# Carton-handling mobile robot

**Who and why**
- Warehouses and light assembly plants carry cartons between fixed roller stations by hand trolley. They want an indoor driverless robot with a powered roller deck that collects and delivers cartons unattended.
- They run the fleet and repair it themselves.

**Work**
- One carton at a time, 400 to 450 mm a side, up to 50 kg.
- Transfer on either side. The carton stays aboard while driving, even if power fails.
- At least 1 m/s, turning on the spot in narrow aisles.
- An 8-hour shift on one charge, at 24 V. It charges itself at a dock or from a hand charger, even from flat.

**Must fit**
- Station roller tops are 550 mm above the floor, ±3 mm. The first roller's axis lies up to 50 mm inside the station's edge, and the robot stops 20 to 40 mm from that edge.
- At most 1,100 mm long and 750 mm wide.
- At most 160 kg empty.
- Dry indoor concrete with hollows up to 5 mm deep.
- A carton may leak 3 litres; the electrics must survive it.

**Safety**
- ISO 3691-4 for driverless trucks; detection of people to PL d.
- Emergency stop within reach from every side.
- No finger traps at moving parts of the deck (ISO 13854).

**Upkeep**
- Battery, fuses, any roller and the drive wheels are replaced on site with hand tools, with the conveyor top left in place.

**Business**
- 200 a year. A middle-priced product: sound, with no luxury.
- The maker has a general machine, sheet metal and welding shop, with plastics forming, printing and electronics assembly. Outside suppliers do moulding, casting, forging, gears, coating and catalogue parts.

**Design reasoning**

# From a 550 mm station to a roller-deck robot

## What the brief asks in numbers

I design for 138 kg empty and 188 kg loaded, or 1,844 N. Starting at 0.5 m/s² with 3% rolling resistance takes 94 + 55 = 149 N. The hard cases are a full stop with one carton aboard, and a carton that bridges the gap to the station.

## Decisions

1. **Width comes from the gap.** A 400 mm carton tips if its support gap exceeds 200 mm. The outer roller's axis is 246 mm from the middle and the body's side 341 mm, so the gap is 95 + 40 + 50 = 185 mm. With the same rollers, a body of the full 750 mm would make it 219 mm and drop the carton. The robot is 682 mm wide.

2. **Two driven wheels at mid-length, four castors.** The body then turns within a radius of about 510 mm. With the driven axle 100 mm from one end, the far corner would sweep about 870 mm.

3. **Rigid castors, sprung drive wheels.** Sprung castors would have to sink less than 3 mm under 490 N, so they would be stiffer than 160 N/mm and would not follow a hollow. Instead the castors fix the deck's height, and each drive wheel rides on a 20 mm steel arm with ±10 mm of travel.
   - The spring gives 5.9 N/mm × 49 mm = 289 N. Through levers of 285 and 180 mm, plus the unit's weight, the wheel bears about 520 N.
   - The castors share the other 804 N. If only two carry it, each has 402 N against its rated 736 N.
   - With the whole carton on the outer roller, 490 N × 71 mm = 35 N m tips the robot; its own weight resists with 237 N m. The sprung wheels push up with 1,040 N between them and take 182 N m of that, so 20 N m is left to hold the far castors down.

4. **Drive.** A start needs 5.6 N m a wheel. A 200 W servo with a 20:1 planetary gearbox gives 0.64 × 20 × 0.9 = 11.5 N m, taken as 11. Its 33 N m peak stays under the gearbox's 40 N m. At 150 rpm a 150 mm wheel runs at 1.18 m/s. The hollow hub puts the tyre's middle 1 mm from the gearbox's flange face, which keeps the lever on its taper roller bearings short.

5. **Braking is held to rated torque.** That is 147 N a tyre. The pivot is only 58 mm high on a 180 mm arm, so braking unloads a wheel by 47 N. Friction needed is 147/473 = 0.31 on the flat and 0.37 in a 5 mm hollow. The loaded robot stops in about 0.45 m plus reaction time.

6. **One motor roller drives seven.** At 5% resistance the carton needs 25 N; 1.8 N m at a 25 mm radius gives 72 N. Seven motors would add cost and wiring for force that isn't needed. Six 5 mm round belts link the rollers at 82 mm pitch, so a 400 mm carton that is fully aboard lies on at least four.

7. **A rising plate on each side holds the carton.** Braked rollers alone would let go when an emergency stop cuts their power. Each plate rises 60 mm, to 25 mm above the rollers, on a self-locking 100 N electric cylinder; weight and drag take about 54 N.
   - The rollers creep at 0.1 m/s for the last stretch: ½ × 50 × 0.1² = 0.25 J.
   - The plate is designed for 400 N. Two 16 mm rods carry it, in bushes 82 mm apart: 400 × (199 + 82)/82/2 = 685 N on each upper bush.
   - The rod beside the cylinder guides. The other rod's bushes float 2 mm each way, so sheet-metal tolerances can't jam the pair.
   - The plate runs 5 mm from the roller. Raised, its foot is 33 mm and its screw heads 28 mm below the roller, over the 25 mm finger gap.

8. **Metal carries, plastic covers.** The load goes from rollers through 3 mm steel rails, four 40 mm aluminium posts and a 12 mm deck plate into a welded frame. The ABS covers and tub carry no payload.

9. **Seeing people.** A 270° safety scanner sits in the middle of each end and looks out about 170 mm above the floor, through the slot between base cover and deck. Safety edges guard the foot of each end. Stop buttons on the front left and rear right corners each serve one end and one side.

10. **Power.** A 24 V, 72 Ah pack lies across the robot behind a hatch in the left side. Two contactors in series cut wheels, rollers and stops; the logic supply stays on. The dock's pilot contact feeds the charge relay, so a flat battery can charge.

11. **Leaks.** The tray under the rollers holds 461 × 550 × 14.5 mm = 3.7 litres. It is narrower than the row of rollers, so a kerb round the deck plate's window, 10 mm above the plate, and four drain holes deal with what misses it.

## Making 200 a year

- **Frame:** S235, laser-cut and folded. Wall tabs locate in the 5 mm base plate for welding. The posts are drilled after welding, so that weld distortion doesn't move the deck's holes. Powder coat.
- **Other sheet parts:** laser-cut and folded in S235 or 5052 aluminium, with inside radii equal to the thickness, except at the rails' rolled ends. Long edges that hands meet are chamfered 0.3 mm.
- **Drive parts:** arms laser-cut, then milled; clevises milled and hubs turned in 6061; pivot pins turned and ground in 42CrMo4; polyurethane tyres cast onto the hubs.
- **Base covers and tub:** thermoformed ABS with 1.5° and 1° draft, then routed. The volume doesn't repay injection tools of this size.
- **Wheel guards:** injection moulded ABS, small enough for a modest tool; 2.5 mm walls, 1° draft.
- **End caps:** routed ABS. **Lenses and button cups:** printed resin and PA12.
- **Posts and sills:** sawn 6063 sections. **Boards:** FR4.
- **Bought:** rollers, castors, servos, gearboxes, cylinders, bushes, battery, scanners, controllers, switches and fasteners.

## Cables

Cables leave the frame through six rubber grommets and rise through the deck plate's window, clear of the battery's way out. Those at the moving arms have slack. Lamp and bumper leads have loops, so a cover can slide out before it is unplugged.

## Assembly

1. Weld and paint the frame; fit grommets and castors.
2. Build each drive on the bench, bolt it on, then fit spring and nut.
3. Fit the floor electrics, electronics tray and scanner brackets.
4. Slide on the base covers with their lamps.
5. Bolt on the deck plate with its posts, then the battery bed and load stops.
6. Lower the tub; fit switch panel, sills and edge sensors; then battery, hatch and stop buttons.
7. Bolt on the conveyor frame, drop the rollers through their belts into open slots, and fit the caps.

**Service:** the battery comes out after four hatch screws, two clamp screws and three plugs. Four screws free each cap, and with both caps off the rollers lift out; the motor roller also needs its axle nuts and torque plate undone. With the robot jacked up, a drive wheel comes off after three cap screws and seven wheel screws.

## Check against the brief

Three changes required below are not in the model yet: its deck still lacks the support further out on each side, its scanners still sit in the middle of each end, and its drip tray has neither dividers nor higher edges.

- **Carton size, transfer on either side:** met; 550 mm between caps, 552 mm between stops, and the rollers turn both ways.
- **50 kg:** the sums above hold. All 490 N midway on one rail, 490 × 410/4 = 50 N m, puts 44 MPa in the 48 mm of web under its slot, against 235. To be tested: a full carton starting on the outermost roller, where one belt may have to pull 29 N and the far castors are nearly unloaded.
- **Carton kept aboard without power:** not shown yet. The cylinders lock themselves, but a 400 mm carton can still shift 152 mm between the stops; its blow in a curve has to be worked out against a plate's 400 N, and so has its slide toward the caps, only 14 mm above the rollers, when the wheels' brakes drop.
- **Speed and turning:** met, 1.18 m/s for the 1 m/s asked, and on the spot.
- **8 hours at 24 V:** to be tested. The pack allows 24 × 72/8 = 216 W on average; rolling at full speed takes 55 N × 1.18 m/s = 65 W of it before losses.
- **Charging by dock or by hand, from flat:** provided for; to be tested.
- **Station:** missed; a 400 mm carton packed more than 15 mm off centre can tip into the gap, while one whose weight lies in its middle crosses with 15 mm to spare. Before release the deck must support cartons further out on each side, with the far castors still held down. Where that support can go has to be worked out: the rising plate and its edge sensor's view take the space beside the outer roller, and the 20 N m that holds the far castors down is used up 20/490 = 0.041 m beyond that roller's axis. Height is 550 mm nominal; ±3 mm to be measured.
- **Size:** met, 966 × 682 mm over the safety edges, within 1,100 × 750 mm.
- **Mass:** about 138 kg estimated, over my own 125 kg allowance but under 160 kg; to be weighed.
- **5 mm hollows:** travel met, 10 mm each way. Grip on dusty floors is to be tested, because payload adds nothing to the drive wheels' load.
- **3 litre leak:** tray volume met at rest only. A start at 0.5 m/s² lifts 3 litres, 12 mm deep, by 275 × 0.5/9.81 = 14 mm at the rear, over the 14.5 mm edge. Before release the tray needs dividers or higher edges; the path past the tray is to be tested.
- **ISO 3691-4 and PL d:** missed; the scanners' fields meet 410 mm from the centreline, so a triangle about 70 mm deep beside each drive wheel is unseen, and the safety edges stop short of it. Before release the scanners must move to two opposite corners, from where their 270° fields close round both sides. Their seats among the corners' lamps and castors have to be worked out, and so does their view along the sides: the base covers' humps over the drive wheels rise to 172.5 mm, into the scanners' plane. The components are chosen for the standard; assessment to come.
- **Emergency stops:** met; each button is at most 0.5 m along the body from the middle of the end or side it serves.
- **Finger traps:** the raised stops' gaps to the rollers met; as a stop sinks, its foot closes to 3 mm above its bracket, which needs a shield if a finger can reach there. That and the rest of the deck are to be assessed.
- **Upkeep:** met, but battery and fuses need the left side free.
- **Price:** not costed; parts and hours have to be summed before release.

design.py (build123d, millimetres) builds the pieces and their assembly, and ends with product, the parts list, where each made piece names the folder of its shop programs. Its other words: bodies: what moves as one, the first standing still; joins: how the copies of a body hold; joints: a tree, each at 0 in the pose drawn; stops: copies that meet at the end of a range; couples: gears, screws, belts and cables; rolls: how it runs on the floor; springs: their two ends; cables: drawn only; order: each copy with the way it comes from, and how far; show: about six seconds of the product at work; along: threaded on before the wire is fixed; carries: the load of its use; yearly: how many are made in a year; spec: the ratings, loads, sizes and flows of such a product; drives: what moves each axis; tools: tool points with their payload. Part 1 of 4:

FILE: design.py
"""Roller-deck mobile robot: a differential-drive base with a powered roller conveyor on top.

x runs across the robot, the way a carton travels; the front is toward -y; the robot's right is -x.
"""
import functools
import math

from build123d import *


SIDES = (-1, 1)  # right, left
ENDS = (-1, 1)  # front, rear
HANDS = ("right", "left")
UP, DOWN = (0, 0, 1), (0, 0, -1)
ON_TOP, BELOW = (Align.CENTER, Align.CENTER, Align.MIN), (Align.CENTER, Align.CENTER, Align.MAX)
CLEAR = {3: 3.4, 4: 4.5, 5: 5.5, 6: 6.6, 8: 9}  # ISO 273 clearance holes
PITCH = {3: 0.5, 4: 0.7, 5: 0.8, 6: 1, 8: 1.25}
LEAD = 0.5  # lead-in chamfer of bores and shaft ends
EDGE_BREAK = 0.3  # cut edges that a hand meets are chamfered so much, or tumbled

# Base covers. A plan is: half width, half length, radius of the bowed end, radius of the corners.
BASE_PLAN = (333, 475, 1000, 165)
COVER_WALL, COVER_DRAFT, SEAM = 3.5, 1.5, 1
SKIRT_Z, KNEE_Z, COVER_TOP, HUMP_TOP = 25, 138, 158.5, 172.5
SHOULDER, KNEE_R, COVER_R = 40, 12, 8  # the shoulder's lean, and the blends below and above it
HUMP_HALF, HUMP_FOOT = 98, 126
SCOOP_HALF, SCOOP_Y, SCOOP_Z, SCOOP_LEAN, SCOOP_R = 76, 466, 57, 25, 12
COVER_OPENING, POST_NOTCH, OPENING_R = (259, 239), (149, 259), 6
ARCH_R = 83
NOSE_WINDOW, NOSE_WINDOW_Z, NOSE_WINDOW_R = (110, 44), 87, 4
DOCK_WINDOW = (110, 36)
PANE = (122, 54, 3)
BUMPER_T, BUMPER_H, BUMPER_Z, BUMPER_END, BUMPER_R = 8, 22, 24, 103, 4
BUMPER_TAIL, BUMPER_TAIL_D, BUMPER_SLOT = (110, -461, 40), 6, (16, 10)  # where its lead passes the cover
BOND = 0.15  # glue line

# Lamps
LENS_PROUD, LENS_FLANGE, LENS_RIM, LENS_PLAY = 0.6, 2.2, 4, 0.2
CORNER_CUT = 30  # both corner windows are routed from this bearing
BAR, BAR_Z, BAR_ANGLE = (84, 14), 114, 39.5
CORNER_WINDOW, CORNER_WINDOW_Z, CORNER_WINDOW_ANGLE = (86, 32), 71, 19
TWIN_D, TWIN_PITCH, TWIN_OFFSET, TWIN_Z, TWIN_BODY = 9, 21, 22, 80, (34, 14, 12)
STRIP, STRIP_Z, STRIP_ANGLE = (106, 9), 146, 8.9
MARK, MARK_SLANT, MARK_PITCH, MARK_COUNT, MARK_R = (22, 42), 13, 37, 4, 3
GAUGE_Y, GAUGE_Z = -170, 82
LAMP_BOARD, LAMP_HOLES, GAUGE_BOARD, GAUGE_HOLES, BOARD_T = (76, 16), 66, (146, 20), 136, 1.6
LAMP_PLUGS, LAMP_PLUG_Y, GAUGE_PLUG = (-18, 0, 18), -4, 61
BAR_BACK, STRIP_BACK, GAUGE_BACK = 22, 32, 17  # boards behind the plan's outline
LEG_D, PILOT_D, PILOT_DEPTH = 7, 2.3, 9

# Welded frame
FLOOR_Z, FLOOR_T, FLOOR_INSET = 27, 5, 6.5
FLOOR_TOP = FLOOR_Z + FLOOR_T
BAY, WALL_T, FRAME_TOP = 231, 4, 186
WALL_OUT, WALL_H = BAY + WALL_T, FRAME_TOP - FLOOR_TOP
WALL_END, WALL_HIGH, CORNER_TOP = 255, 170, 158  # the walls' corners stay under the scanners' 270 degree fields, and the posts behind them
TAB, TAB_H, TAB_AT, TAB_PLAY = 40, 4, 110, 0.6
WHEEL_NOTCH = (243, 88)
MOTOR_WINDOW = (78, 122)  # width, top
POST = (20, 40)
POST_X, POST_Y, POST_SCREW, POST_DOWEL, DOWEL_D = 125, WALL_OUT + POST[0] / 2, 9, -10, 8
LUG, LUG_T, LUG_Y = (43.5, 40), 6, 150
LUG_TOP = COVER_TOP - COVER_WALL
CABLE_HOLE, CABLE_Z, CABLE_X, SIDE_CABLE_Y = 30, 128, (212, 60), -100
CASTOR_X, CASTOR_Y, CASTOR_WELL = 205, 310, 142
CASTOR_D, CASTOR_W, CASTOR_H, CASTOR_TRAIL, CASTOR_PLATE, CASTOR_HOLES = 75, 25, 100, 30, (77, 67, 2.5), (61.5, 51.5)
BRIDGE_W, BRIDGE_T, BRIDGE_END, STANDOFF_Y, STANDOFF_H = 100, 5, 390, 366, 50
WELD_NUT = (14, 14, 6.5)  # DIN 928 M8

# Drive units
WHEEL_D, WHEEL_W, WHEEL_X, HUB_D = 150, 40, 291, 130
AXLE_Z = WHEEL_D / 2
HUB_HOLLOW, HUB_WEB, HUB_RECESS, HUB_BORE, HUB_PILOT = 116, (17, 29), 56, 20, 2
TYRE_R, HUB_CAP_T, HUB_CAP_PCD = 3, 4, 96
GUARD_R, GUARD_WALL, GUARD_FLANGE, GUARD_BORE, GUARD_CUT, GUARD_SCREW, GUARD_END = 80, 2.5, 3, 94, 45, 62, 332
ARM_X, ARM_T, PIVOT_Y, PIVOT_Z, ARM_EYE, TRAVEL = 271, 20, -180, 58, 18, 10  # a long, low arm: braking changes the wheel's load little
ARM_TOP, ARM_BOTTOM, ARM_KNEE, TAIL_ROOT, TAIL_END, TAIL_TOP, TAIL_BOTTOM = 52, -44, -64, (82, 78), 124, 1.5, -15
PIVOT = (PIVOT_Y, PIVOT_Z - AXLE_Z)
ARM_SWING = round(math.degrees(math.asin(TRAVEL / -PIVOT_Y)), 1)
GEAR_PILOT, GEAR_PCD, GEAR_FLANGE, GEAR_NOSE, GEAR_BACK, OUTPUT_D, OUTPUT_PCD, RATIO = 64, 79, (86, 4), 45, 66, 40, 31.5, 20
OUTPUT_TAP, OUTPUT_PIN, OUTPUT_PIN_DEPTH = 7, (5, 12), 6  # output flange ISO 9409-1, 31.5: seven M5 and a dowel hole 5 H7
SERVO_SIZE, SERVO_L, SERVO_FLANGE, SERVO_PILOT, SERVO_PCD, SERVO_SHAFT = 60, 125, 8, 50, 70, 14  # 60 mm servo face
SERVO_PLUGS, SERVO_PLUG_H = (75, 95, 115), 42  # motor and brake, encoder, safety encoder
COLLAR_R, COLLAR_Z, COLLAR_L, COLLAR_SCREW, COLLAR_SEAT, SLIT = 18, -54, 12, 11.5, 4, 1.5  # the gearbox's clamp hub
GEAR_X = ARM_X - ARM_T / 2
SERVO_X = GEAR_X - GEAR_BACK
OUTPUT_Z = WHEEL_X + HUB_WEB[0] + HUB_PILOT - GEAR_X
PIN_D, PIN_PLAY, PIN_HEAD, BUSH_OD, BUSH_L = 15, 0.04, (20, 3), 17, 9
CLIP_GROOVE, CLIP_SLOT, PIN_TAIL = 14.3, 1.1, 4  # DIN 471 15 x 1
CLEVIS_W, CLEVIS_H, CLEVIS_BACK, CLEVIS_NOSE, CLEVIS_ROOT, CLEVIS_GAP = 59, 42, -38, 20, -21, ARM_T + 2.4
CLEVIS_SCREWS = [(-29.5, -12), (-29.5, 12)]
SPRING_Y, SPRING_OD, SPRING_WIRE, SPRING_COILS, SPRING_FREE, SPRING_FITTED = 105, 42, 4, 8, 117, 68  # 5.9 N/mm and 290 N; a nut sets the length
SEAT_D, SEAT_T, SEAT_SPIGOT, SEAT_L, SEAT_FOOT, SEAT_BORE = 44, 3, 33, 5, 15, 12.5
WELL_D, WELL_BORE, WELL_DEPTH = 26, 20, 41  # the nut lies deep in the spring's cap, so that it starts on its thread while the spring is slack
ROD_D, ROD_L, ROD_THREADS, PAD_D, PAD_T = 8, 125, (11, 75), 24, 5  # stud DIN 6379
ROD_Z, SPRING_Z = FLOOR_TOP + WELD_NUT[2], AXLE_Z + TAIL_TOP + SEAT_T
SPRING_TOP = SPRING_Z + SPRING_FITTED + SEAT_T

# Battery, tray and noses
BATTERY, BATTERY_Y, BATTERY_Z, BATTERY_R = (380, 180, 132), -44, 224, 6  # it slides out through the hatch
BATTERY_PLUGS, BATTERY_PLUG_Z = (165, 135, 105), 60
HANDLE, HANDLE_T, HANDLE_Z = (36, 110, 16), 8, 90
LEDGE, LEDGE_LAND = (10, 160), 2  # a bevelled foot at each end, which a clamp wedges down
CLAMP, CLAMP_LIP, CLAMP_SCREW, CLAMP_PITCH = (24, 170, 3), 14, 13, 144
FOAM, FOAM_SQUEEZE = (10, 150, 4), 0.3
CLAMP_X = BATTERY[0] / 2 + LEDGE[0] + LEDGE_LAND + round(FOAM[2] * (1 - FOAM_SQUEEZE) * math.sqrt(2), 1)
BED, BED_FOOT, BED_LIP, BED_PLAY, BED_GRID = (500, 170, 3), 26, 16, 1, (534, 140)
TRAY, TRAY_Y, MOUNT_H, MOUNT_GRID = (380, 174, 3), 139, 15, (356, 150)
TRAY_TOP = FLOOR_TOP + MOUNT_H + TRAY[2]
POWER_BOARD, POWER_HOLES, POWER_X, POWER_LIFT = (90, 140), (80, 130), 118, 10
POWER_PLUGS = {"in": (-28, -45), "right gauge": (-28, -12), "left gauge": (-28, 12), "signals": (-28, 45), "front lamps": (30, 15), "rear lamps": (30, 30),
               **{n: (30, 10 * k - 50) for k, n in enumerate(("safety", "right drive", "left drive", "converter", "network", "deck"))}}
NOSE_Y, NOSE_T, NOSE_W, NOSE_FOOT, NOSE_SHELF, NOSE_TOP, NOSE_SCREW = 431, 3, 150, 27, 56, 88, (64, 15)
SCANNER_Y, SCANNER_BODY, SCANNER_D, SCANNER_TOP, SCANNER_SLOT = 410, (80, 65), 56, 183, 60
SCANNER_SCREWS = [(-22, -2), (22, -2), (0, 22)]
CAMERA, CAMERA_Z, CAMERA_SCREWS = (96, 26, 26), 73, 45
BLOCK, CONTACT_X, CONTACT_Z, CONTACT_HEAD, CONTACT_L, CONTACT_SLOT = (108, 32, 24), 38, 66, (24, 4), 38, (26, 16)
CONTACT_NUT, RING_T, RING_DROP, RING_BARREL = 5.2, 1.7, 11, (5.5, 9)
WASHER_T, CLINCH = 1, {4: (5.4, 7.9), 5: (6.4, 8.7)}  # clinch nuts: shank and body
SEALS = {5: (5.7, 10, 1), 8: (8.7, 14, 1), 12: (12.7, 18, 1.5)}  # bonded seals; the lip is drawn in one with the ring
EAR, EAR_T, PLUG = 12, 3, (12, 10, 10)

# Top module
DECK_T, DECK_INSET, DECK_UNITS_Y, DOWEL_PLAY = 12, 2, 264, 0.4
DECK_WINDOW, DECK_WINDOW_R = (452, 462), 20  # the tray lifts out through it
KERB, DRAIN_D, DRAINS = (2, 22), 12, (560, 360)  # what runs past the drip tray stays out of the window
DECK_TOP = FRAME_TOP + DECK_T
TUB_PLAN, TUB_END, TUB_CORNER, TUB_WALL, TUB_DRAFT, TUB_R = (317, 402, 1200, 138), 474, 172, 3.2, 1, 12
STEP_Z, TUB_TOP = (386, 436), 555
TUB_OPENING, TUB_OPENING_R, TUB_SCREWS = (580, 600), 30, [(-230, 320), (-84, 352), (84, 352), (230, 320)]
SILL_Z, SILL_HALF, SILL_IN, SILL_T, SILL_RISE, SILL_LEG, NOTCH_Z, NOTCH_HALF, NOTCH_R = 491, 298, 290, 3, 5, 15, 500, 314, 3.2
PANEL, PANEL_Y, PANEL_FOOT, SWITCH_Z, PANEL_HOLE = (300, 140, 4), 382, 52, 295, 22.3
PANEL_WINDOW, PANEL_WINDOW_R, SOCKET_X, KEY_X = (280, 66), 10, 112, 56
BUTTON_Z, BUTTON_BEARINGS = 490, (-20, 115)  # stop buttons on the front left and rear right corners, each for an end and a side
CUP_D, CUP_WALL, CUP_FLOOR, CUP_FLANGE, CUP_SINK = 50, 3, 4, (70, 2), 17
CUP_HOLE, CUP_CUTS = 51, (0, 90)  # the cups' holes are routed from these bearings
HATCH, HATCH_Z, HATCH_R, HATCH_WINDOW, HATCH_WINDOW_R, HATCH_GRID = (424, 166, 2), 293, 12, (360, 146), 12, (400, 130)  # in the left side
HATCH_SEAL, RIVET_HOLE = (10, 2), 9.1
TIE_BAR, TIE_SHELF, TIE_Y, TIE_SLOT, TIE_SCREW, TIED_D = (432, 24, 3), (280, 27), 18, (4, 5), 16, 6
CAP_PLAN, CAP_IN, CAP_LEAD, CAP_Z, CAP_T, CAP_R = (329, 480, 1212, 178), 275, (262, 17), 552, 12, 3
CAP_LIP, CAP_GROOVE = 2.5, (12, 6)  # the tub's rim floats in the groove: 3 up and down, 3.3 out and 5.3 in, where forming strays 1.8 and 2.4
CLEAT, CLEAT_T, CLEAT_X, CLEAT_SCREW, CLEAT_PITCH, CLEAT_SLOT = (110, 60, 36), 4, 164, 27, 82, 4
KEEPER_L, KEEPER_NOTCH, KEEPER_PLAY = 184, 24, 0.4  # each cleat keeps three axles down in their slots
CAP_SCREWS, CAP_SCREW_Y, INSERT_D, INSERT_HOLE = [s * CLEAT_X + k * CLEAT_PITCH / 2 for s in SIDES for k in SIDES], 326, 6, 8
PROFILE, PROFILE_SLOT, PROFILE_LIP, PROFILE_DEEP, PROFILE_WIDE, PROFILE_BORE, PROFILE_TAP = 40, 8.2, 4.5, 12.2, 18, 6.8, 22  # 40 x 40, slot 8
LEG_X, LEG_Y, LEG_DOWEL = 205, 255, 17.5  # a dowel in each post's slot keeps it square
RAIL_Y, RAIL_T, RAIL_Z, RAIL_HALF, RAIL_IN, FLANGE_HALF = 296, 3, 470, 284, 61, 235
WING_Z, WING_START, WING_R, WING_ANGLE, WING_TAIL = 501, 286, 30, 55, 5
DRIP, DRIP_LIP, DRIP_SCREW_X = (464, 2 * CAP_IN, 1.5), 16, 123  # with its welded ends it holds 3.7 l
FENCE_HALF, FENCE_Z, FENCE_GAP, FENCE_HOLE = 282, (491, 549), 2, 10  # the belt guard
DRIP_Z = RAIL_Z + RAIL_T
ROLLER_D, ROLLER_WALL, ROLLER_PITCH, ROLLER_COUNT, ROLLER_Z = 50, 1.5, 82, 7, 525
ROLLER_TOP = ROLLER_Z + ROLLER_D / 2
ROLLER_X = [(k - ROLLER_COUNT // 2) * ROLLER_PITCH for k in range(ROLLER_COUNT)]
MOTOR_ROLLER = ROLLER_COUNT // 2
IDLERS = [k for k in range(ROLLER_COUNT) if k != MOTOR_ROLLER]
ROLLER_HALF, HEAD_L, AXLE_FLATS, AXLE_PLAY, AXLE_TAIL, AXLE_COLLAR = 293, 22, 11, 0.3, 10, 17  # 11 mm hexagon axle
SLOT_MOUTH = (4, 10)  # the rails' slots flare, and stretch a roller's belt as it is pressed down
BELT_D, BELT_PITCH_D, GROOVE_W, GROOVES = 5, 43, 5.5, (4.5, 12.5)
MOTOR_AXLE, MOTOR_FLATS, MOTOR_TAIL, MOTOR_PLAY, TORQUE_ARM = 12, 10, 18, 0.4, 41
SENSOR_X, SENSOR_D, SENSOR_L, SENSOR_TOP = (-205, 41, 205), 12, 55, 505

# Load stops
# No finger passes the gap to the outer roller, and raised, the foot stays 33 and its screws 28 under that roller (ISO 13854: 25).
STOP_GAP, STOP_T, STOP_HALF, STOP_Z, STOP_TOP, STOP_STROKE, STOP_FOOT, STOP_R = 5, 5, 240, 402, 515, 60, 238, 10
STOP_X = ROLLER_X[-1] + ROLLER_D / 2 + STOP_GAP + STOP_T
BRACKET_T, BRACKET_TOP, BRACKET_LOW, BRACKET_HALF, SHELF = 4, 399, 362, 275, (380, 40)
BRACKET_LEG, BRACKET_KNEE, BRACKET_FOOT = 180, 258, 240  # its feet stand on the deck plate, and set the stop's height
GUIDE_Y, GUIDE_Z, GUIDE_D, GUIDE_L, GUIDE_TAP = 210, (284, 366), 16, 200, 18  # two bushes a rod: 400 N on the raised plate gives 690 N on the upper ones
GUIDE_PLAY, GUIDE_ROCK, GUIDE_LAND = 0.06, 0.5, 4  # self-aligning: blocks 0.5 out of line ask 0.35 degrees of them
FLOAT_PLAY, FLOAT = 0.3, 2  # the rod beside the cylinder guides; the other floats so far each way, and only keeps the plate from turning
GUIDE_BLOCK, GUIDE_AXIS, GUIDE_WING, GUIDE_SCREWS, GUIDE_THREAD = (50, 44, 38.5), 19, 32.5, (36, 34), 12  # SC16 block
BRACKET_UNDER, BRACKET_BACK = BRACKET_TOP - BRACKET_T, LEG_X + PROFILE / 2 + BRACKET_T
STOP_AXIS = BRACKET_BACK + GUIDE_AXIS
CYLINDER, CYLINDER_Y, CYLINDER_SCREWS, FLANGE_T, PISTON_TAP = (30, 150), -154, 44, 6, 12  # it lifts 34 N of weight and 20 N of drag
PISTON_SLEEVE, PISTON_HOLE = (5.3, 8, 6), 10  # the plate floats on the cylinder's rod, between two washers
EYE_X, EYE_TILT, EYE_OUT = STOP_X - 1, 7, 42  # an edge sensor looks up between plate and sill, and meets a carton's underside over the plate
EYE_BRACKET, EYE_Z, EYE_SCREWS = (82, 32, 3), 386, [(s * 8, 370) for s in SIDES]


def at(point, z=UP, x=None):
    """The place whose z axis points along z."""
    return Location(Plane(origin=point, z_dir=z, x_dir=x or ((1, 0, 0) if abs(z[0]) < 0.5 else (0, z[0], 0))))


def tan(degrees):
    return math.tan(math.radians(degrees))


def circle(d, count, start=0):
    return [(d / 2 * math.cos(a := math.radians(start + 360 * k / count)), d / 2 * math.sin(a)) for k in range(count)]


def grid(dx, dy):
    return [(i * dx / 2, j * dy / 2) for j in (-1, 1) for i in (-1, 1)]


def rim(dx, dy):
    return [grid(dx, dy)[k] for k in (0, 1, 3, 2)]


def facing(end):
    """From the front to that end."""
    return Rot(0, 0, 90 + 90 * end)


# Bought electrical units: width, length, height, rows of plugs, their names, places.
UNITS = {
    "Computer": (110, 130, 46, 2, ("supply", "network", "camera", "inertial", "bus", "antenna", "battery", "speaker", "outputs", "service"), [at((-112, TRAY_Y, TRAY_TOP))]),
    "Safety controller": (66, 110, 56, 3, ("mirror 2", "coil 2", "mirror 1", "right speed", "left speed", "coil 1", "front scanner", "front stop", "front bumper", "right drive", "bus", "supply",
                                           "rear scanner", "rear stop", "left drive", "service", "pilot", "charge", "key", "release", "rear bumper"), [at((-22, TRAY_Y, TRAY_TOP))]),
    "Bus block": (44, 110, 26, 2, ("minus", "to contactor", "switched", "board", "right drive", "left drive", "stops", "spare 1", "plus", "spare 2", "rollers", "charge minus"), [at((36, TRAY_Y, TRAY_TOP))]),
    "Main fuse": (30, 56, 28, 1, ("in", "out", "charge"), [at((264, 128, DECK_TOP))]),
    "Charge diodes": (44, 70, 30, 1, ("minus", "dock", "socket", "out"), [at((124, 276, DECK_TOP), UP, (0, -1, 0))]),
    "Contactor": (44, 63, 62, 2, ("in", "out", "mirror", "coil"), [at((-s * 36, 0, FLOOR_TOP)) for s in SIDES]),
    "Charge relay": (44, 70, 36, 1, ("out", "mirror", "plus", "coil", "minus"), [at((95, 310, FLOOR_TOP))]),
    "Converter": (60, 80, 26, 1, ("in", "out"), [at((20, 315, FLOOR_TOP))]),
    "Network switch": (60, 90, 28, 1, ("supply", "computer", "front scanner", "deck", "rear scanner"), [at((-75, 312, FLOOR_TOP))]),
    "Speaker": (60, 60, 30, 1, ("in",), [at((50, -300, FLOOR_TOP))]),
    "Inertial unit": (40, 40, 16, 1, ("out",), [at((-50, -300, FLOOR_TOP))]),
    "Servo drive": (76, 110, 28, 1, ("motor", "encoder", "safety", "logic", "bus in", "bus out", "supply"), [at((s * BAY, 125, 126), (-s, 0, 0), (0, 0, s)) for s in SIDES]),
    "Roller card": (60, 110, 24, 1, ("motor", "supply", "control"), [at((0, DECK_UNITS_Y, DECK_TOP), UP, (0, -1, 0))]),
    "Deck module": (60, 198, 28, 1, ("right edge", "right cylinder", "sensor 1", "network", "card", "bridges", "supply", "sensor 2", "sensor 3", "left cylinder", "left edge"),
                    [at((0, -DECK_UNITS_Y, DECK_TOP), UP, (0, -1, 0))]),
    "Antenna": (44, 44, 14, 1, ("feed",), [at((-130, 276, DECK_TOP), UP, (0, -1, 0))]),
}


def unit_plugs(name):
    w, l, h, rows, plugs, _ = UNITS[name]
    count = len(plugs) // rows
    return {plug: ((k % rows - (rows - 1) / 2) * w / rows, (k // rows - (count - 1) / 2) * l / count, h) for k, plug in enumerate(plugs)}


def unit_screws(*names):
    return [p * Pos(0, e * (UNITS[n][1] + EAR) / 2, EAR_T) for n in names for p in UNITS[n][5] for e in ENDS]


def seen_from(places):
    return [(p.position.X, p.position.Y) for p in places]


ON_FLOOR = ("Contactor", "Charge relay", "Converter", "Network switch", "Speaker", "Inertial unit")
ON_TRAY = ("Computer", "Safety controller", "Bus block")
ON_DECK = ("Main fuse", "Charge diodes", "Roller card", "Deck module", "Antenna")


# ---------------------------------------------------------------- sketches that several pieces share

def corner_of(size):
    """Centre of a plan's corner, and half the angle of its bow."""
    a, b, bow, corner = size
    turn = math.asin((a - corner) / (bow - corner))
    return a - corner, b - bow + (bow - corner) * math.cos(turn), turn


def plan(size, inset=0, z=0):
    a, b, bow, corner = (v - inset for v in size)
    _, cy, turn = corner_of(size)
    jx, jy = bow * math.sin(turn), b - bow + bow * math.cos(turn)
    with BuildSketch(Plane.XY.offset(z)) as outline:
        with BuildLine():
            for k in SIDES:
                Line((k * a, -k * cy), (k * a, k * cy))
                RadiusArc((k * a, k * cy), (k * jx, k * jy), -corner)
                RadiusArc((k * jx, k * jy), (-k * jx, k * jy), -bow)
                RadiusArc((-k * jx, k * jy), (-k * a, k * cy), -corner)
        make_face()
    return outline.sketch


def outline(points, plane=Plane.XY):
    """A polygon; a point's third number is the radius of its corner."""
    with BuildSketch() as shape:
        with BuildLine():
            Polyline(*[p[:2] for p in points], close=True)
        make_face()
        for x, y, r in (p for p in points if len(p) > 2):
            fillet(shape.vertices().sort_by_distance((x, y, 0))[0], r)
    return plane * shape.sketch


def turned(*points):
    """Half section (radius, z) of a round piece."""
    return outline(points, Plane.XZ)


def folded(points, t, plane):
    """Section of a sheet folded along a line of points, inside radius t; the metal lies to the line's left."""
    ways = [(Vector(b) - Vector(a)).normalized() for a, b in zip(points, points[1:])]
    lefts = [Vector(-w.Y, w.X) * t for w in ways]
    near, far = [points[0]], [tuple(Vector(points[0]) + lefts[0])[:2]]
    for k, p in enumerate(points[1:-1]):
        left = ways[k].cross(ways[k + 1]).Z > 0
        near.append((*p, 2 * t if left else t))
        far.append((*tuple(Vector(p) + (lefts[k] + lefts[k + 1]) / (1 + ways[k].dot(ways[k + 1])))[:2], t if left else 2 * t))
    return outline([*near, points[-1], tuple(Vector(points[-1]) + lefts[-1])[:2], *far[::-1]], plane)


def rounded(size, r, plane=Plane.XY):
    with BuildSketch(plane) as shape:
        if 2 * r < min(size[:2]):
            RectangleRounded(*size[:2], r)
        else:
            SlotOverall(*size[:2])
    return shape.sketch


def holes(d, spots, plane=Plane.XY):
    with BuildSketch(plane) as shape:
        with Locations(*spots):
            Circle(d / 2)
    return shape.sketch


def level(part, z):
    return part.edges().filter_by(lambda e: abs(e.position_at(0.5).Z - z) < 0.01 and abs(e.position_at(0).Z - z) < 0.01)


# ---------------------------------------------------------------- base covers and lamps

CORNER_X, CORNER_Y, _ = corner_of(BASE_PLAN)
CORNERS = [(s, e) for e in ENDS for s in SIDES]


def cover_inset(z, depth=0):
    """How far the cover's surface, or one that lies depth under it, stands in from the plan at that height."""
    return max((z - SKIRT_Z) * tan(COVER_DRAFT) + depth, (KNEE_Z - SKIRT_Z) * tan(COVER_DRAFT) + (z - KNEE_Z) * tan(SHOULDER) + depth / math.cos(math.radians(SHOULDER)))


def upright(x, y, bearing, z=0):
    """An upright plane through (x, y) that faces that bearing."""
    out = (math.cos(math.radians(bearing)), math.sin(math.radians(bearing)), 0)
    return Plane(origin=(x, y, z), x_dir=(-out[1], out[0], 0), z_dir=out)


def corner_plane(side, end, angle, z=0):
    return upright(side * CORNER_X, end * CORNER_Y, end * (90 - side * (90 - angle)), z)


def bow_plane(angle, z=0):
    return upright(0, BASE_PLAN[2] - BASE_PLAN[1], angle - 90, z)


def scoop_plane(depth):
    lean = math.radians(COVER_DRAFT)
    return Plane(origin=(0, -SCOOP_Y, SCOOP_Z), x_dir=(1, 0, 0), z_dir=(0, -math.cos(lean), math.sin(lean))).offset(-depth)


def scoop(depth):
    """The flat recess round the nose's window."""
    flare, spread = 15, depth * tan(SCOOP_LEAN / 2)
    sections = [outline([(x, KNEE_Z + y) for x, y in rim(2 * (SCOOP_HALF + grow), 2 * (KNEE_Z + grow))], scoop_plane(depth - out)) for out, grow in ((0, spread), (flare, spread + flare / tan(SCOOP_LEAN)))]
    with BuildPart() as recess:
        loft(sections)
        fillet(recess.edges() - recess.faces().sort_by(SortBy.AREA)[-1].edges(), SCOOP_R + depth)
    return recess.part


@functools.cache
def cover_body(depth=0, low=SKIRT_Z):
    """The base's outer body, or the one that lies depth under it."""
    knee = KNEE_Z - depth * (1 / math.cos(math.radians(SHOULDER)) - 1) / (tan(SHOULDER) - tan(COVER_DRAFT))
    top, hump, over = COVER_TOP - depth, HUMP_TOP - depth, HUMP_TOP + 10
    slip = depth * math.tan(math.atan2(HUMP_TOP - COVER_TOP, HUMP_FOOT - HUMP_HALF) / 2)
    reach = BASE_PLAN[1] + 20
    ramp = [(reach, top), (HUMP_FOOT - slip, top, 10 + depth), (HUMP_HALF - slip, hump, 14 - depth)]
    with BuildPart() as body:
        loft([plan(BASE_PLAN, cover_inset(z, depth), z) for z in (low, knee, over)], ruled=True)
        fillet(level(body.part, knee), KNEE_R - depth)
        extrude(outline([*ramp, *[(-p[0], *p[1:]) for p in ramp[::-1]], (-reach, over + 1), (reach, over + 1)], Plane.YZ), amount=reach, both=True, mode=Mode.SUBTRACT)
        fillet(body.edges().filter_by(lambda e: e.position_at(0.5).Z > top - 0.01 and (abs(e.position_at(0.5).X) > 1 or abs(e.position_at(0.5).Y) > BAY)), COVER_R - depth)
        add(scoop(depth), mode=Mode.SUBTRACT)
    return body.part


def slanted_window(size, z, radius, skew, r):
    """The window for a lens that stands skew degrees off the bearing from which it is routed."""
    far, near = radius - cover_inset(z - size[1] / 2), radius - cover_inset(z + size[1] / 2, COVER_WALL)
    ends = [k * size[0] / 2 * math.cos(math.radians(skew)) + math.sqrt(q ** 2 - size[0] ** 2 / 4) * math.sin(math.radians(skew)) for k in SIDES for q in (far, near)]
    return Pos((max(ends) + min(ends)) / 2, z) * rounded((max(ends) - min(ends) + 4 * LENS_PLAY, size[1] + 2 * LENS_PLAY), r + LENS_PLAY)


def marks(grow=0):
    w, h = MARK[0] / 2 + grow, MARK[1] / 2 + grow
    corners = [(-w - MARK_SLANT / 2, -h), (w - MARK_SLANT / 2, -h), (w + MARK_SLANT / 2, h), (-w + MARK_SLANT / 2, h)]
    return [outline([(x + MARK_PITCH * (k - (MARK_COUNT - 1) / 2), y, MARK_R + grow) for x, y in corners]) for k in range(MARK_COUNT)]


def cover_windows(front):
    """What is routed from the sides: (name, plane outside the cover, outlines on it, how deep)."""
    a, b, bow, corner = BASE_PLAN
    window, z = (NOSE_WINDOW, NOSE_WINDOW_Z) if front else (DOCK_WINDOW, CONTACT_Z)
    nose = [Pos(0, z) * rounded(window, NOSE_WINDOW_R), Pos(*BUMPER_TAIL[::2]) * rounded(BUMPER_SLOT, BUMPER_SLOT[1] / 2)]
    if front:
        nose += [slanted_window(STRIP, STRIP_Z, bow, s * STRIP_ANGLE, STRIP[1] / 2) for s in SIDES]
    cuts = [("nose", bow_plane(0).offset(bow), nose, 42)]
    for side, hand in zip(SIDES, HANDS):
        lamps = [slanted_window(BAR, BAR_Z, corner, side * (CORNER_CUT - BAR_ANGLE), BAR[1] / 2),
                 slanted_window(CORNER_WINDOW, CORNER_WINDOW_Z, corner, side * (CORNER_CUT - CORNER_WINDOW_ANGLE), LENS_RIM)]
        cuts.append((hand + " corner", corner_plane(side, -1, CORNER_CUT).offset(corner), lamps, 30))
        arch = [Pos(0, AXLE_Z + TRAVEL - ARCH_R) * Rot(0, 0, 90) * rounded((4 * ARCH_R, 2 * ARCH_R), ARCH_R)]
        gauge = [Pos(side * GAUGE_Y, GAUGE_Z) * m for m in marks(LENS_PLAY)] if front else []
        cuts.append((hand + " side", upright(side * a, 0, 90 - 90 * side), gauge + arch, 40))
    return cuts


COVER_SCREWS = [(s * x, -y) for x, y in ((ARM_X, LUG_Y), (CASTOR_X, STANDOFF_Y)) for s in SIDES]


def cover(front):
    with BuildPart() as shell:
        add(cover_body())
        add(cover_body(COVER_WALL, SKIRT_Z - 10), mode=Mode.SUBTRACT)
        split(bisect_by=Plane.XZ.offset(SEAM / 2))
        top = Plane.XY.offset(KNEE_Z)
        for opening in (COVER_OPENING, POST_NOTCH):
            extrude(rounded([2 * v for v in opening], OPENING_R, top), amount=KNEE_Z, mode=Mode.SUBTRACT)
        extrude(top * Rot(0, 0, 90) * rounded((2 * SCANNER_Y + SCANNER_SLOT, SCANNER_SLOT), SCANNER_SLOT), amount=KNEE_Z, mode=Mode.SUBTRACT)  # it slides off past the scanner
        extrude(holes(CLEAR[6], COVER_SCREWS, top), amount=KNEE_Z, mode=Mode.SUBTRACT)
        for _, plane, windows, depth in cover_windows(front):
            for window in windows:
                extrude(plane * window, amount=depth, dir=-plane.z_dir, mode=Mode.SUBTRACT)
    return shell.part


def make_front_cover():
    return cover(True)


def make_rear_cover():
    return cover(False)


def wall_band(radius, z, height, outer, inner):
    """Section of what lies between two depths under the cover's surface, about a lens's own origin."""
    return outline([(radius - cover_inset(z + k * height / 2, d), k * height / 2) for d, k in ((outer, -1), (outer, 1), (inner, 1), (inner, -1))], Plane.ZY)


def lens(size, z, radius, r, rim):
    """A lens in a round part of the cover: z points out from the centre of that round, y up."""
    back = COVER_WALL + BOND
    with BuildPart() as flange:
        revolve(Rot(0, -30, 0) * wall_band(radius, z, size[1] + 2 * rim, back, back + LENS_FLANGE), Axis.Y, 60)
        extrude(rounded((size[0] + 2 * LENS_RIM, size[1] + 2 * rim - 0.02), r + rim - 0.02), amount=radius, mode=Mode.INTERSECT)
    with BuildPart() as plug:
        revolve(Rot(0, -30, 0) * wall_band(radius, z, size[1] + 0.2, -LENS_PROUD, back + 1), Axis.Y, 60)
        extrude(rounded(size, r), amount=radius + 1, mode=Mode.INTERSECT)
        add(flange.part)
    return plug.part


def lamp_lens(size, z, radius, back, rim):
    seat = Plane.XY.offset(radius - back)
    spots = [(s * LAMP_HOLES / 2, 0) for s in SIDES]
    with BuildPart() as legs:
        extrude(holes(LEG_D, spots, seat), amount=back)
        revolve(Rot(0, -30, 0) * wall_band(radius, z, size[1], COVER_WALL + 1, 2 * back), Axis.Y, 60, mode=Mode.INTERSECT)
    with BuildPart() as lamp:
        add(lens(size, z, radius, size[1] / 2, rim))
        add(legs.part)
        extrude(holes(PILOT_D, spots, seat), amount=PILOT_DEPTH, mode=Mode.SUBTRACT)
    return lamp.part


@functools.cache
def make_bar_lens():
    return lamp_lens(BAR, BAR_Z, BASE_PLAN[3], BAR_BACK, LENS_RIM)


def make_strip_lens():
    return lamp_lens(STRIP, STRIP_Z, BASE_PLAN[2], STRIP_BACK, 0.5)


TWIN_SEAT = BASE_PLAN[3] - 16


def corner_window(hand):
    """The smoked window under a corner's bar light, with a seat for its two small lamps."""
    seat = Plane.XY.offset(TWIN_SEAT).shift_origin((hand * TWIN_OFFSET, TWIN_Z - CORNER_WINDOW_Z, TWIN_SEAT))
    with BuildPart() as pad:
        extrude(rounded(TWIN_BODY, 3, seat), amount=BAR_BACK)
        revolve(Rot(0, -30, 0) * wall_band(BASE_PLAN[3], CORNER_WINDOW_Z, 2 * CORNER_WINDOW[1], COVER_WALL + 1, 2 * BAR_BACK), Axis.Y, 60, mode=Mode.INTERSECT)
    with BuildPart() as window:
        add(lens(CORNER_WINDOW, CORNER_WINDOW_Z, BASE_PLAN[3], LENS_RIM, LENS_RIM))
        add(pad.part)
        extrude(holes(TWIN_D + 2 * LENS_PLAY, [(s * TWIN_PITCH / 2, 0) for s in SIDES], seat), amount=BAR_BACK, mode=Mode.SUBTRACT)
    return window.part


def make_corner_window_a():
    return corner_window(1)


def make_corner_window_b():
    return corner_window(-1)


def make_twin_lamp():
    with BuildPart() as lamp:
        extrude(rounded(TWIN_BODY, 3), amount=-TWIN_BODY[2])
        extrude(holes(TWIN_D, [(s * TWIN_PITCH / 2, 0) for s in SIDES]), amount=14.5)
        fillet(lamp.edges().group_by(Axis.Z)[-1], 3)
    return lamp.part


def make_gauge_lens():
    """Four slanted bars on one flange, which show the battery's charge. z = 0 is the cover's outer face."""
    back = Plane.XY.offset(-COVER_WALL - BOND)
    spots = [(s * GAUGE_HOLES / 2, 0) for s in SIDES]
    with BuildPart() as gauge:
        extrude(rounded((MARK_COUNT * MARK_PITCH + 2 * LENS_RIM, MARK[1] + 2 * LENS_RIM), LENS_RIM, back), amount=-LENS_FLANGE)
        for mark in marks():
            extrude(back * mark, amount=COVER_WALL + BOND + LENS_PROUD, dir=UP)
        extrude(holes(LEG_D, spots, back), amount=COVER_WALL + BOND - GAUGE_BACK)
        extrude(holes(PILOT_D, spots, Plane.XY.offset(-GAUGE_BACK)), amount=PILOT_DEPTH, mode=Mode.SUBTRACT)
    return gauge.part


def circuit_board(size, spots):
    with BuildPart() as board:
        extrude(rounded(size, 2), amount=BOARD_T)
        extrude(holes(3.2, spots), amount=BOARD_T, mode=Mode.SUBTRACT)
    return board.part


def make_lamp_board():
    return circuit_board(LAMP_BOARD, [(s * LAMP_HOLES / 2, 0) for s in SIDES])


def make_gauge_board():
    return circuit_board(GAUGE_BOARD, [(s * GAUGE_HOLES / 2, 0) for s in SIDES])


def make_power_board():
    return circuit_board(POWER_BOARD, grid(*POWER_HOLES))


def make_camera_pane():
    with BuildPart() as pane:
        extrude(rounded(PANE, 5), amount=PANE[2])
    return pane.part


BUMPER_SINK = cover_inset(BUMPER_Z + BUMPER_H / 2)


def make_bumper():
    """A safety edge: it senses what lies under the scanners' plane."""
    x, y, z = BUMPER_TAIL
    with BuildPart() as strip:
        extrude(plan(BASE_PLAN, BUMPER_SINK - BUMPER_T), amount=BUMPER_H)
        fillet(level(strip.part, 0) + level(strip.part, BUMPER_H), BUMPER_R)
        extrude(plan(BASE_PLAN, BUMPER_SINK), amount=BUMPER_H, mode=Mode.SUBTRACT)
        split(bisect_by=Plane.XZ.offset(BUMPER_END))
        extrude(holes(BUMPER_TAIL_D, [(x, z - BUMPER_Z)], Plane.XZ.offset(-y)), amount=COVER_WALL + BUMPER_T)
    return strip.part


# ---------------------------------------------------------------- frame

CASTORS = [(s * CASTOR_X, e * CASTOR_Y) for s, e in CORNERS]
RODS = [(s * ARM_X, SPRING_Y) for s in SIDES]
NOSE_SCREWS = [(s * NOSE_SCREW[0], e * (NOSE_Y + NOSE_SCREW[1])) for s, e in CORNERS]
MOUNTS = [(x, y + TRAY_Y) for x, y in grid(*MOUNT_GRID)]
POSTS = [at((s * POST_X, e * POST_Y, FLOOR_TOP), UP, (0, -s, 0)) for s, e in CORNERS]


def make_base_plate():
    with BuildPart() as plate:
        with BuildSketch():
            add(plan(BASE_PLAN, FLOOR_INSET))
            with Locations(*[(s * (WHEEL_NOTCH[0] + WHEEL_D / 2), 0) for s in SIDES]):
                RectangleRounded(WHEEL_D, 2 * WHEEL_NOTCH[1], 8, mode=Mode.SUBTRACT)
            with GridLocations(BAY + WALL_OUT, 2 * TAB_AT, 2, 2):  # slots for the walls' tabs
                Rectangle(WALL_T + 1, TAB + TAB_PLAY, mode=Mode.SUBTRACT)
            with GridLocations(2 * TAB_AT, BAY + WALL_OUT, 2, 2):
                Rectangle(TAB + TAB_PLAY, WALL_T + 1, mode=Mode.SUBTRACT)
        extrude(amount=FLOOR_T)
        for d, spots in ((CASTOR_WELL, CASTORS), (8, RODS), (5, NOSE_SCREWS), (4, MOUNTS + seen_from(unit_screws(*ON_FLOOR)))):
            extrude(holes(d, spots), amount=FLOOR_T, mode=Mode.SUBTRACT)
    return plate.part


def wall_blank(half):
    with BuildSketch() as blank:
        Rectangle(2 * half, CORNER_TOP - FLOOR_TOP, align=(Align.CENTER, Align.MIN))
        Rectangle(2 * WALL_HIGH, WALL_H, align=(Align.CENTER, Align.MIN))
        with GridLocations(2 * TAB_AT, 0, 2, 1):
            Rectangle(TAB, 2 * TAB_H)
    return blank.sketch


def make_side_wall():
    pivot = (PIVOT_Y, PIVOT_Z - FLOOR_TOP)
    with BuildPart() as wall:
        extrude(wall_blank(BAY), amount=WALL_T)
        extrude(rounded((MOTOR_WINDOW[0], 2 * (MOTOR_WINDOW[1] - FLOOR_TOP)), 8), amount=WALL_T, mode=Mode.SUBTRACT)
        for d, spots in ((CABLE_HOLE, [pivot, (SIDE_CABLE_Y, CABLE_Z - FLOOR_TOP)]), (CLEAR[8], [(pivot[0] + y, pivot[1] + z) for y, z in CLEVIS_SCREWS]),
                         (4, [(p.position.Y, p.position.Z - FLOOR_TOP) for p in unit_screws("Servo drive")[:2]])):
            extrude(holes(d, spots), amount=WALL_T, mode=Mode.SUBTRACT)
    return wall.part


def make_cross_wall():
    with BuildPart() as wall:
        extrude(wall_blank(WALL_END), amount=WALL_T)
        extrude(holes(CABLE_HOLE, [(s * x, CABLE_Z - FLOOR_TOP) for s in SIDES for x in CABLE_X]), amount=WALL_T, mode=Mode.SUBTRACT)
    return wall.part


POST_TAP, DOWEL_DEPTH, DOWEL_HOLE = 16, 14, 7.98


def make_frame_post():
    top = Plane.XY.offset(WALL_H)
    with BuildPart() as post:
        Box(*POST, WALL_H, align=ON_TOP)
        extrude(holes(8, [(0, POST_SCREW)], top), amount=-POST_TAP, mode=Mode.SUBTRACT)
        extrude(holes(6.8, [(0, POST_SCREW)], top), amount=-POST_TAP - 4, mode=Mode.SUBTRACT)
        extrude(holes(DOWEL_HOLE, [(0, POST_DOWEL)], top), amount=-DOWEL_DEPTH, mode=Mode.SUBTRACT)
    return post.part


def make_castor_bridge():
    """Origin on the castor's axis, in the face that the castor seats on; y toward the robot's end."""
    end = BRIDGE_END - BRIDGE_T - CASTOR_Y
    with BuildPart() as bridge:
        extrude(folded([(WALL_OUT - CASTOR_Y, 0), (end, 0), (end, FLOOR_TOP - CASTOR_H)], BRIDGE_T, Plane.YZ), amount=BRIDGE_W / 2, both=True)
        extrude(holes(CLEAR[8], grid(*CASTOR_HOLES)), amount=BRIDGE_T, mode=Mode.SUBTRACT)
        extrude(holes(5, [(0, STANDOFF_Y - CASTOR_Y)]), amount=BRIDGE_T, mode=Mode.SUBTRACT)
    return bridge.part


def make_lug():
    with BuildPart() as lug:
        extrude(outline([(0, -LUG[1] / 2), (LUG[0], -LUG[1] / 2, 8), (LUG[0], LUG[1] / 2, 8), (0, LUG[1] / 2)]), amount=LUG_T)
        extrude(holes(5, [(ARM_X - WALL_OUT, 0)]), amount=LUG_T, mode=Mode.SUBTRACT)
    return lug.part


CASTOR_CROWN, CASTOR_HUB = -11.5, 32
CASTOR_AXLE = Location((-CASTOR_TRAIL, 0, CASTOR_D / 2 - CASTOR_H), (90, 0, 0))


def make_castor_plate():
    with BuildPart() as plate:
        extrude(rounded(CASTOR_PLATE, 6), amount=-CASTOR_PLATE[2])
        extrude(holes(8.2, grid(*CASTOR_HOLES)), amount=-CASTOR_PLATE[2], mode=Mode.SUBTRACT)
        revolve(turned((0, -2), (18, -2), (23, -6.5), (5, -6.5), (5, -14.2), (7.4, -14.2), (4.8, -16.6), (0, -16.6)), Axis.Z)  # upper race and king pin
    return plate.part


def make_castor_fork():
    t, half = CASTOR_PLATE[2], CASTOR_HUB / 2
    with BuildPart() as fork:
        extrude(folded([(-half, -CASTOR_H), (-half, CASTOR_CROWN - t), (half, CASTOR_CROWN - t), (half, -CASTOR_H)], t, Plane.YZ), amount=CASTOR_D, both=True)
        extrude(outline([(-25, CASTOR_CROWN), (25, CASTOR_CROWN), (25, CASTOR_CROWN - 9), (-24, -74, 8), (-43, -74, 8)], Plane.XZ), amount=CASTOR_D, both=True, mode=Mode.INTERSECT)
        with Locations((0, 0, CASTOR_CROWN)):
            Cone(25, 23, 4.5, align=ON_TOP)
            Cylinder(5.1, 20, mode=Mode.SUBTRACT)
        with Locations(CASTOR_AXLE):
            Cylinder(4, CASTOR_HUB + 14)
        for side in SIDES:
            with BuildSketch(Plane(CASTOR_AXLE).offset(side * (half + t))):
                RegularPolygon(6.4, 6, major_radius=False)
            extrude(amount=side * 5.2)
    return fork.part


def make_castor_wheel():
    r, w, hub = CASTOR_D / 2, CASTOR_W / 2, CASTOR_HUB / 2 - 0.2
    half = [(4.1, hub), (9, hub), (9, 5), (25, 5), (25, w), (r, w, 4)]
    with BuildPart() as wheel:
        revolve(CASTOR_AXLE * turned(*half, *[(p[0], -p[1], *p[2:]) for p in half[::-1]]), Axis(CASTOR_AXLE.position, (0, 1, 0)))
    return wheel.part


# ---------------------------------------------------------------- drive units

GEAR_SCREWS, SERVO_SCREWS, HUB_CAP_SCREWS = circle(GEAR_PCD, 8, 22.5), circle(SERVO_PCD, 4, 45), circle(HUB_CAP_PCD, 3, 90)
WHEEL_DOWEL, *WHEEL_SCREWS = circle(OUTPUT_PCD, 8)
GUARD_SCREWS = [(s * GUARD_SCREW, 0) for s in SIDES]


def arm_outline():
    nose, low, high = PIVOT_Y - ARM_EYE, PIVOT[1] - ARM_EYE + 2, PIVOT[1] + ARM_EYE - 2
    return outline([(nose, low, 14), (ARM_KNEE, low, 20), (-40, ARM_BOTTOM, 20), (40, ARM_BOTTOM, 20), (TAIL_ROOT[0], TAIL_BOTTOM, 20), (TAIL_END, TAIL_BOTTOM, 3),
                    (TAIL_END, TAIL_TOP, 3), (TAIL_ROOT[1], TAIL_TOP, 10), (30, ARM_TOP, 20), (-30, ARM_TOP, 20), (nose, high, 14)])


def make_arm():
    """Origin on the wheel's axis; the same piece serves both sides."""
    with BuildPart() as arm:
        extrude(arm_outline(), amount=ARM_T / 2, both=True)
        for d, spots in ((GEAR_PILOT, [(0, 0)]), (BUSH_OD, [PIVOT]), (4, GEAR_SCREWS + GUARD_SCREWS)):
            extrude(holes(d, spots), amount=ARM_T, both=True, mode=Mode.SUBTRACT)
        chamfer(arm.edges().filter_by(GeomType.CIRCLE).filter_by(lambda e: min(abs(2 * e.radius - d) for d in (GEAR_PILOT, BUSH_OD)) < 0.01), LEAD)
        extrude(holes(SEAT_FOOT, [(SPRING_Y, 0)], Plane.XZ), amount=ARM_TOP, both=True, mode=Mode.SUBTRACT)
    return arm.part


def make_pivot_bush():
    r, out = PIN_D / 2, BUSH_OD / 2
    with BuildPart() as bush:
        revolve(turned((r, 1 - BUSH_L), (out - 0.2, 1 - BUSH_L), (out, 1.6 - BUSH_L), (out, 0), (11.5, 0), (11.5, 1), (r, 1, 0.9)), Axis.Z)
    return bush.part


def make_clevis():
    """Origin on the pivot, in the face that lies on the wall."""
    with BuildPart() as clevis:
        with Locations(((CLEVIS_BACK + CLEVIS_NOSE) / 2, 0)):
            Box(CLEVIS_NOSE - CLEVIS_BACK, CLEVIS_H, CLEVIS_W, align=ON_TOP)
        with Locations((CLEVIS_ROOT, 0, ARM_X - WALL_OUT)):
            Box(CLEVIS_W, CLEVIS_W, CLEVIS_GAP, align=(Align.MIN, Align.CENTER, Align.CENTER), mode=Mode.SUBTRACT)
        extrude(holes(PIN_D, [(0, 0)]), amount=CLEVIS_W, mode=Mode.SUBTRACT)
        chamfer(clevis.edges().filter_by(GeomType.CIRCLE).sort_by(Axis.Z)[-1], LEAD)
        extrude(holes(CLEAR[8], CLEVIS_SCREWS), amount=CLEVIS_W, mode=Mode.SUBTRACT)
    return clevis.part


def make_pivot_pin():
    r, groove, top = (PIN_D - PIN_PLAY) / 2, CLIP_GROOVE / 2, CLEVIS_W + PIN_HEAD[1]
    with BuildPart() as pin:
        revolve(turned((0, -PIN_TAIL), (r - LEAD, -PIN_TAIL), (r, LEAD - PIN_TAIL), (r, -0.1 - CLIP_SLOT), (groove, -0.1 - CLIP_SLOT), (groove, -0.1), (r, -0.1),
                       (r, CLEVIS_W), (PIN_HEAD[0] / 2, CLEVIS_W), (PIN_HEAD[0] / 2, top), (0, top)), Axis.Z)
    return pin.part


def make_circlip():
    r = CLIP_GROOVE / 2
    with BuildPart() as clip:
        with BuildSketch():
            with Locations((0, 0.44)):
                Circle(r + 1.76)
            with Locations((0, -r - 0.6)):
                Rectangle(10, 4.6)
            Circle(r, mode=Mode.SUBTRACT)
            Rectangle(3.3, 2 * r, align=(Align.CENTER, Align.MAX), mode=Mode.SUBTRACT)
            with Locations((-3.35, -8.4), (3.35, -8.4)):
                Circle(0.85, mode=Mode.SUBTRACT)
        extrude(amount=1)
    return clip.part

def make_gearbox_case():
    with BuildPart() as case:
        Cylinder(GEAR_FLANGE[0] / 2, GEAR_FLANGE[1], align=BELOW)
        revolve(turned((0, GEAR_NOSE), (GEAR_PILOT / 2 - 1, GEAR_NOSE), (GEAR_PILOT / 2 - 0.02, GEAR_NOSE - 1), (GEAR_PILOT / 2 - 0.02, 0), (29.5, 0), (29.5, -GEAR_BACK), (0, -GEAR_BACK)), Axis.Z)
        back = Plane.XY.offset(-GEAR_BACK)
        extrude(rounded((SERVO_SIZE, SERVO_SIZE), 4, back), amount=20)
        extrude(holes(CLEAR[4], GEAR_SCREWS), amount=-GEAR_FLANGE[1], mode=Mode.SUBTRACT)
        extrude(holes(5, SERVO_SCREWS, back), amount=14, mode=Mode.SUBTRACT)
        revolve(turned((0, GEAR_NOSE), (OUTPUT_D / 2 + 0.05, GEAR_NOSE), (OUTPUT_D / 2 + 0.05, 25), (24.05, 25), (24.05, 9.9), (10.05, 9.9), (10.05, 3.5 - GEAR_BACK),
                       (SERVO_PILOT / 2 + 0.02, 3.5 - GEAR_BACK), (SERVO_PILOT / 2 + 0.02, -GEAR_BACK), (0, -GEAR_BACK)), Axis.Z, mode=Mode.SUBTRACT)
        with Locations((0, 0, COLLAR_Z)):
            Cylinder(COLLAR_R + 1, COLLAR_L + 0.2, mode=Mode.SUBTRACT)
        extrude(holes(8, [(COLLAR_SCREW, COLLAR_Z)], Plane.YZ), amount=SERVO_SIZE, mode=Mode.SUBTRACT)
    return case.part


def make_gearbox_output():
    r, face = OUTPUT_D / 2, Plane.XY.offset(OUTPUT_Z)
    with BuildPart() as output:
        revolve(turned((0, 10), (24, 10), (24, 24.9), (r, 24.9), (r, OUTPUT_Z - LEAD), (r - LEAD, OUTPUT_Z), (0, OUTPUT_Z)), Axis.Z)
        extrude(holes(5, WHEEL_SCREWS, face), amount=-OUTPUT_TAP, mode=Mode.SUBTRACT)
        extrude(holes(OUTPUT_PIN[0], [WHEEL_DOWEL], face), amount=-OUTPUT_PIN_DEPTH, mode=Mode.SUBTRACT)
    return output.part


def make_gearbox_input():
    with BuildPart() as sun:
        revolve(turned((SERVO_SHAFT / 2, 6 - GEAR_BACK), (10, 6 - GEAR_BACK), (10, 9.5), (0, 9.5), (0, 32 - GEAR_BACK), (SERVO_SHAFT / 2, 32 - GEAR_BACK)), Axis.Z)
        with Locations((0, 0, COLLAR_Z)):
            Cylinder(COLLAR_R, COLLAR_L)
            Cylinder(SERVO_SHAFT / 2, COLLAR_L, mode=Mode.SUBTRACT)
            Box(SLIT, COLLAR_R, COLLAR_L + 12, align=(Align.CENTER, Align.MIN, Align.CENTER), mode=Mode.SUBTRACT)
        for d, start in ((4, -COLLAR_R), (CLEAR[4], 0), (8, COLLAR_SEAT)):
            extrude(holes(d, [(COLLAR_SCREW, COLLAR_Z)], Plane.YZ.offset(start)), amount=COLLAR_R, mode=Mode.SUBTRACT)
    return sun.part


def rotor_section(play):
    r = SERVO_SHAFT / 2 + play
    return turned((0, 30), (r - LEAD, 30), (r, 30 - LEAD), (r, play - 15), (15 + play, play - 15), (15 + play, -60 - play), (r, -60 - play), (r, 10 - SERVO_L - play), (0, 10 - SERVO_L - play))


def make_servo_stator():
    with BuildPart() as stator:
        with BuildSketch():
            RegularPolygon(SERVO_SIZE / 2 - 0.1, 8, major_radius=False, rotation=22.5)
        extrude(amount=30 - SERVO_L)
        Cylinder(SERVO_SIZE / 2 - 1, SERVO_L, align=BELOW)  # brake and encoders
        extrude(rounded((SERVO_SIZE, SERVO_SIZE), 4), amount=-SERVO_FLANGE)
        Cylinder(SERVO_PILOT / 2, 3, align=ON_TOP)
        extrude(holes(CLEAR[5], SERVO_SCREWS), amount=-SERVO_FLANGE, mode=Mode.SUBTRACT)
        extrude(holes(14, [(0, -z) for z in SERVO_PLUGS], Plane.XZ), amount=-SERVO_PLUG_H)
        revolve(rotor_section(0.05), Axis.Z, mode=Mode.SUBTRACT)
    return stator.part


def make_servo_rotor():
    with BuildPart() as rotor:
        revolve(rotor_section(0), Axis.Z)
    return rotor.part


HUB_PILOT_D, HUB_PIN_HOLE, HUB_CAP_TAP = OUTPUT_D + 0.02, OUTPUT_PIN[0] - 0.02, 9
DOWEL_NOSE, DOWEL_SHANK = OUTPUT_PIN[0] - 0.1, 6.5  # the nose's diameter and the shank's length


@functools.cache
def make_wheel_hub():
    web, seat, pilot = HUB_WEB[0], HUB_WEB[0] + HUB_PILOT, HUB_PILOT_D / 2
    face = Plane.XY.offset(WHEEL_W)
    with BuildPart() as hub:
        revolve(turned((HUB_D / 2, 0), (HUB_D / 2, WHEEL_W), (HUB_RECESS / 2, WHEEL_W), (HUB_RECESS / 2, HUB_WEB[1]), (HUB_BORE / 2, HUB_WEB[1]), (HUB_BORE / 2, seat),
                       (pilot, seat), (pilot, web + LEAD), (pilot + LEAD, web), (HUB_HOLLOW / 2, web), (HUB_HOLLOW / 2, 0)), Axis.Z)
        extrude(holes(CLEAR[5], WHEEL_SCREWS), amount=WHEEL_W, mode=Mode.SUBTRACT)
        with Locations(at((*WHEEL_DOWEL, seat), DOWN)):
            CounterSinkHole(HUB_PIN_HOLE / 2, OUTPUT_PIN[0] / 2 + LEAD, DOWEL_SHANK, counter_sink_angle=90)
        extrude(holes(4, HUB_CAP_SCREWS, face), amount=-HUB_CAP_TAP, mode=Mode.SUBTRACT)
        extrude(holes(3.3, HUB_CAP_SCREWS, face), amount=-HUB_CAP_TAP - 3, mode=Mode.SUBTRACT)
    return hub.part


def make_wheel_dowel():
    """Its shank is pressed to the floor of a blind hole in the hub; its nose slips into the gearbox's flange, which shuts it in."""
    d, length = OUTPUT_PIN
    with BuildPart() as dowel:
        Cylinder(d / 2, DOWEL_SHANK, align=BELOW)
        Cylinder(DOWEL_NOSE / 2, length, align=BELOW)
        chamfer(level(dowel.part, 0) + level(dowel.part, -length), LEAD)
    return dowel.part


def make_tyre():
    with BuildPart() as tyre:
        revolve(turned((HUB_D / 2, 0), (WHEEL_D / 2, 0, TYRE_R), (WHEEL_D / 2, WHEEL_W, TYRE_R), (HUB_D / 2, WHEEL_W)), Axis.Z)
    return tyre.part


SINK_D = 9  # ISO 10642 M4


def make_hub_cap():
    with BuildPart() as cap:
        Cylinder(HUB_D / 2, HUB_CAP_T, align=ON_TOP)
        with Locations(*[(x, y, HUB_CAP_T) for x, y in HUB_CAP_SCREWS]):
            CounterSinkHole(CLEAR[4] / 2, SINK_D / 2, counter_sink_angle=90)
    return cap.part


GUARD_L, MOULD_DRAFT = GUARD_END - ARM_X - ARM_T / 2, 1
GUARD_EDGE = Plane(origin=(0, -GUARD_CUT, 0), z_dir=(0, 1, -tan(2 * MOULD_DRAFT)))  # where it opens toward the floor


def make_wheel_guard():
    """It rides on the arm, and closes the gap between the tyre and the cover's arch."""
    inside, lean = GUARD_R - GUARD_WALL, GUARD_L * tan(MOULD_DRAFT)
    with BuildPart() as guard:
        revolve(turned((GUARD_BORE / 2, 0), (GUARD_R - lean, 0), (GUARD_R, GUARD_L), (inside, GUARD_L), (inside - lean, GUARD_FLANGE, 2), (GUARD_BORE / 2, GUARD_FLANGE)), Axis.Z)
        split(bisect_by=GUARD_EDGE)
        extrude(holes(CLEAR[4], GUARD_SCREWS), amount=GUARD_FLANGE, mode=Mode.SUBTRACT)
    return guard.part


def make_spring():
    with BuildPart() as spring:
        Cylinder(SPRING_OD / 2, SPRING_FITTED, align=ON_TOP)
        Cylinder(SPRING_OD / 2 - SPRING_WIRE, SPRING_FITTED, align=ON_TOP, mode=Mode.SUBTRACT)
    return spring.part


SEAT_PRESS, SEAT_FOOT_L, CAP_BORE = 0.04, 8, ROD_D + 0.5


def make_spring_seat():
    foot, spigot, top = (SEAT_FOOT + SEAT_PRESS) / 2, SEAT_SPIGOT / 2, SEAT_T + SEAT_L
    with BuildPart() as seat:
        revolve(turned((SEAT_BORE / 2, -SEAT_FOOT_L), (foot - LEAD, -SEAT_FOOT_L), (foot, LEAD - SEAT_FOOT_L), (foot, 0), (SEAT_D / 2, 0), (SEAT_D / 2, SEAT_T),
                       (spigot, SEAT_T), (spigot, top - 1), (spigot - 1, top), (SEAT_BORE / 2, top)), Axis.Z)
    return seat.part


def spring_cap_profile():
    """Its outside, from the top down."""
    spigot, top = SEAT_SPIGOT / 2, SEAT_T + SEAT_L
    return [(SEAT_D / 2, 0), (SEAT_D / 2, SEAT_T), (spigot, SEAT_T), (spigot, top), (WELL_D / 2, top + SEAT_L), (WELL_D / 2, WELL_DEPTH + SEAT_T - 1), (WELL_D / 2 - 1, WELL_DEPTH + SEAT_T)]


def make_spring_cap():
    with BuildPart() as cap:
        revolve(turned((WELL_BORE / 2 + LEAD, 0), *spring_cap_profile(), (CAP_BORE / 2, WELL_DEPTH + SEAT_T), (CAP_BORE / 2, WELL_DEPTH), (WELL_BORE / 2, WELL_DEPTH), (WELL_BORE / 2, LEAD)), Axis.Z)
    return cap.part


ROD_TOP = ROD_L - ROD_THREADS[0]


def make_guide_rod():
    """Origin where its short thread ends, in the weld nut's face."""
    with BuildPart() as rod:
        with Locations((0, 0, ROD_TOP)):
            Cylinder(ROD_D / 2, ROD_L, align=BELOW)
        chamfer(rod.edges().filter_by(GeomType.CIRCLE), LEAD)
    return rod.part
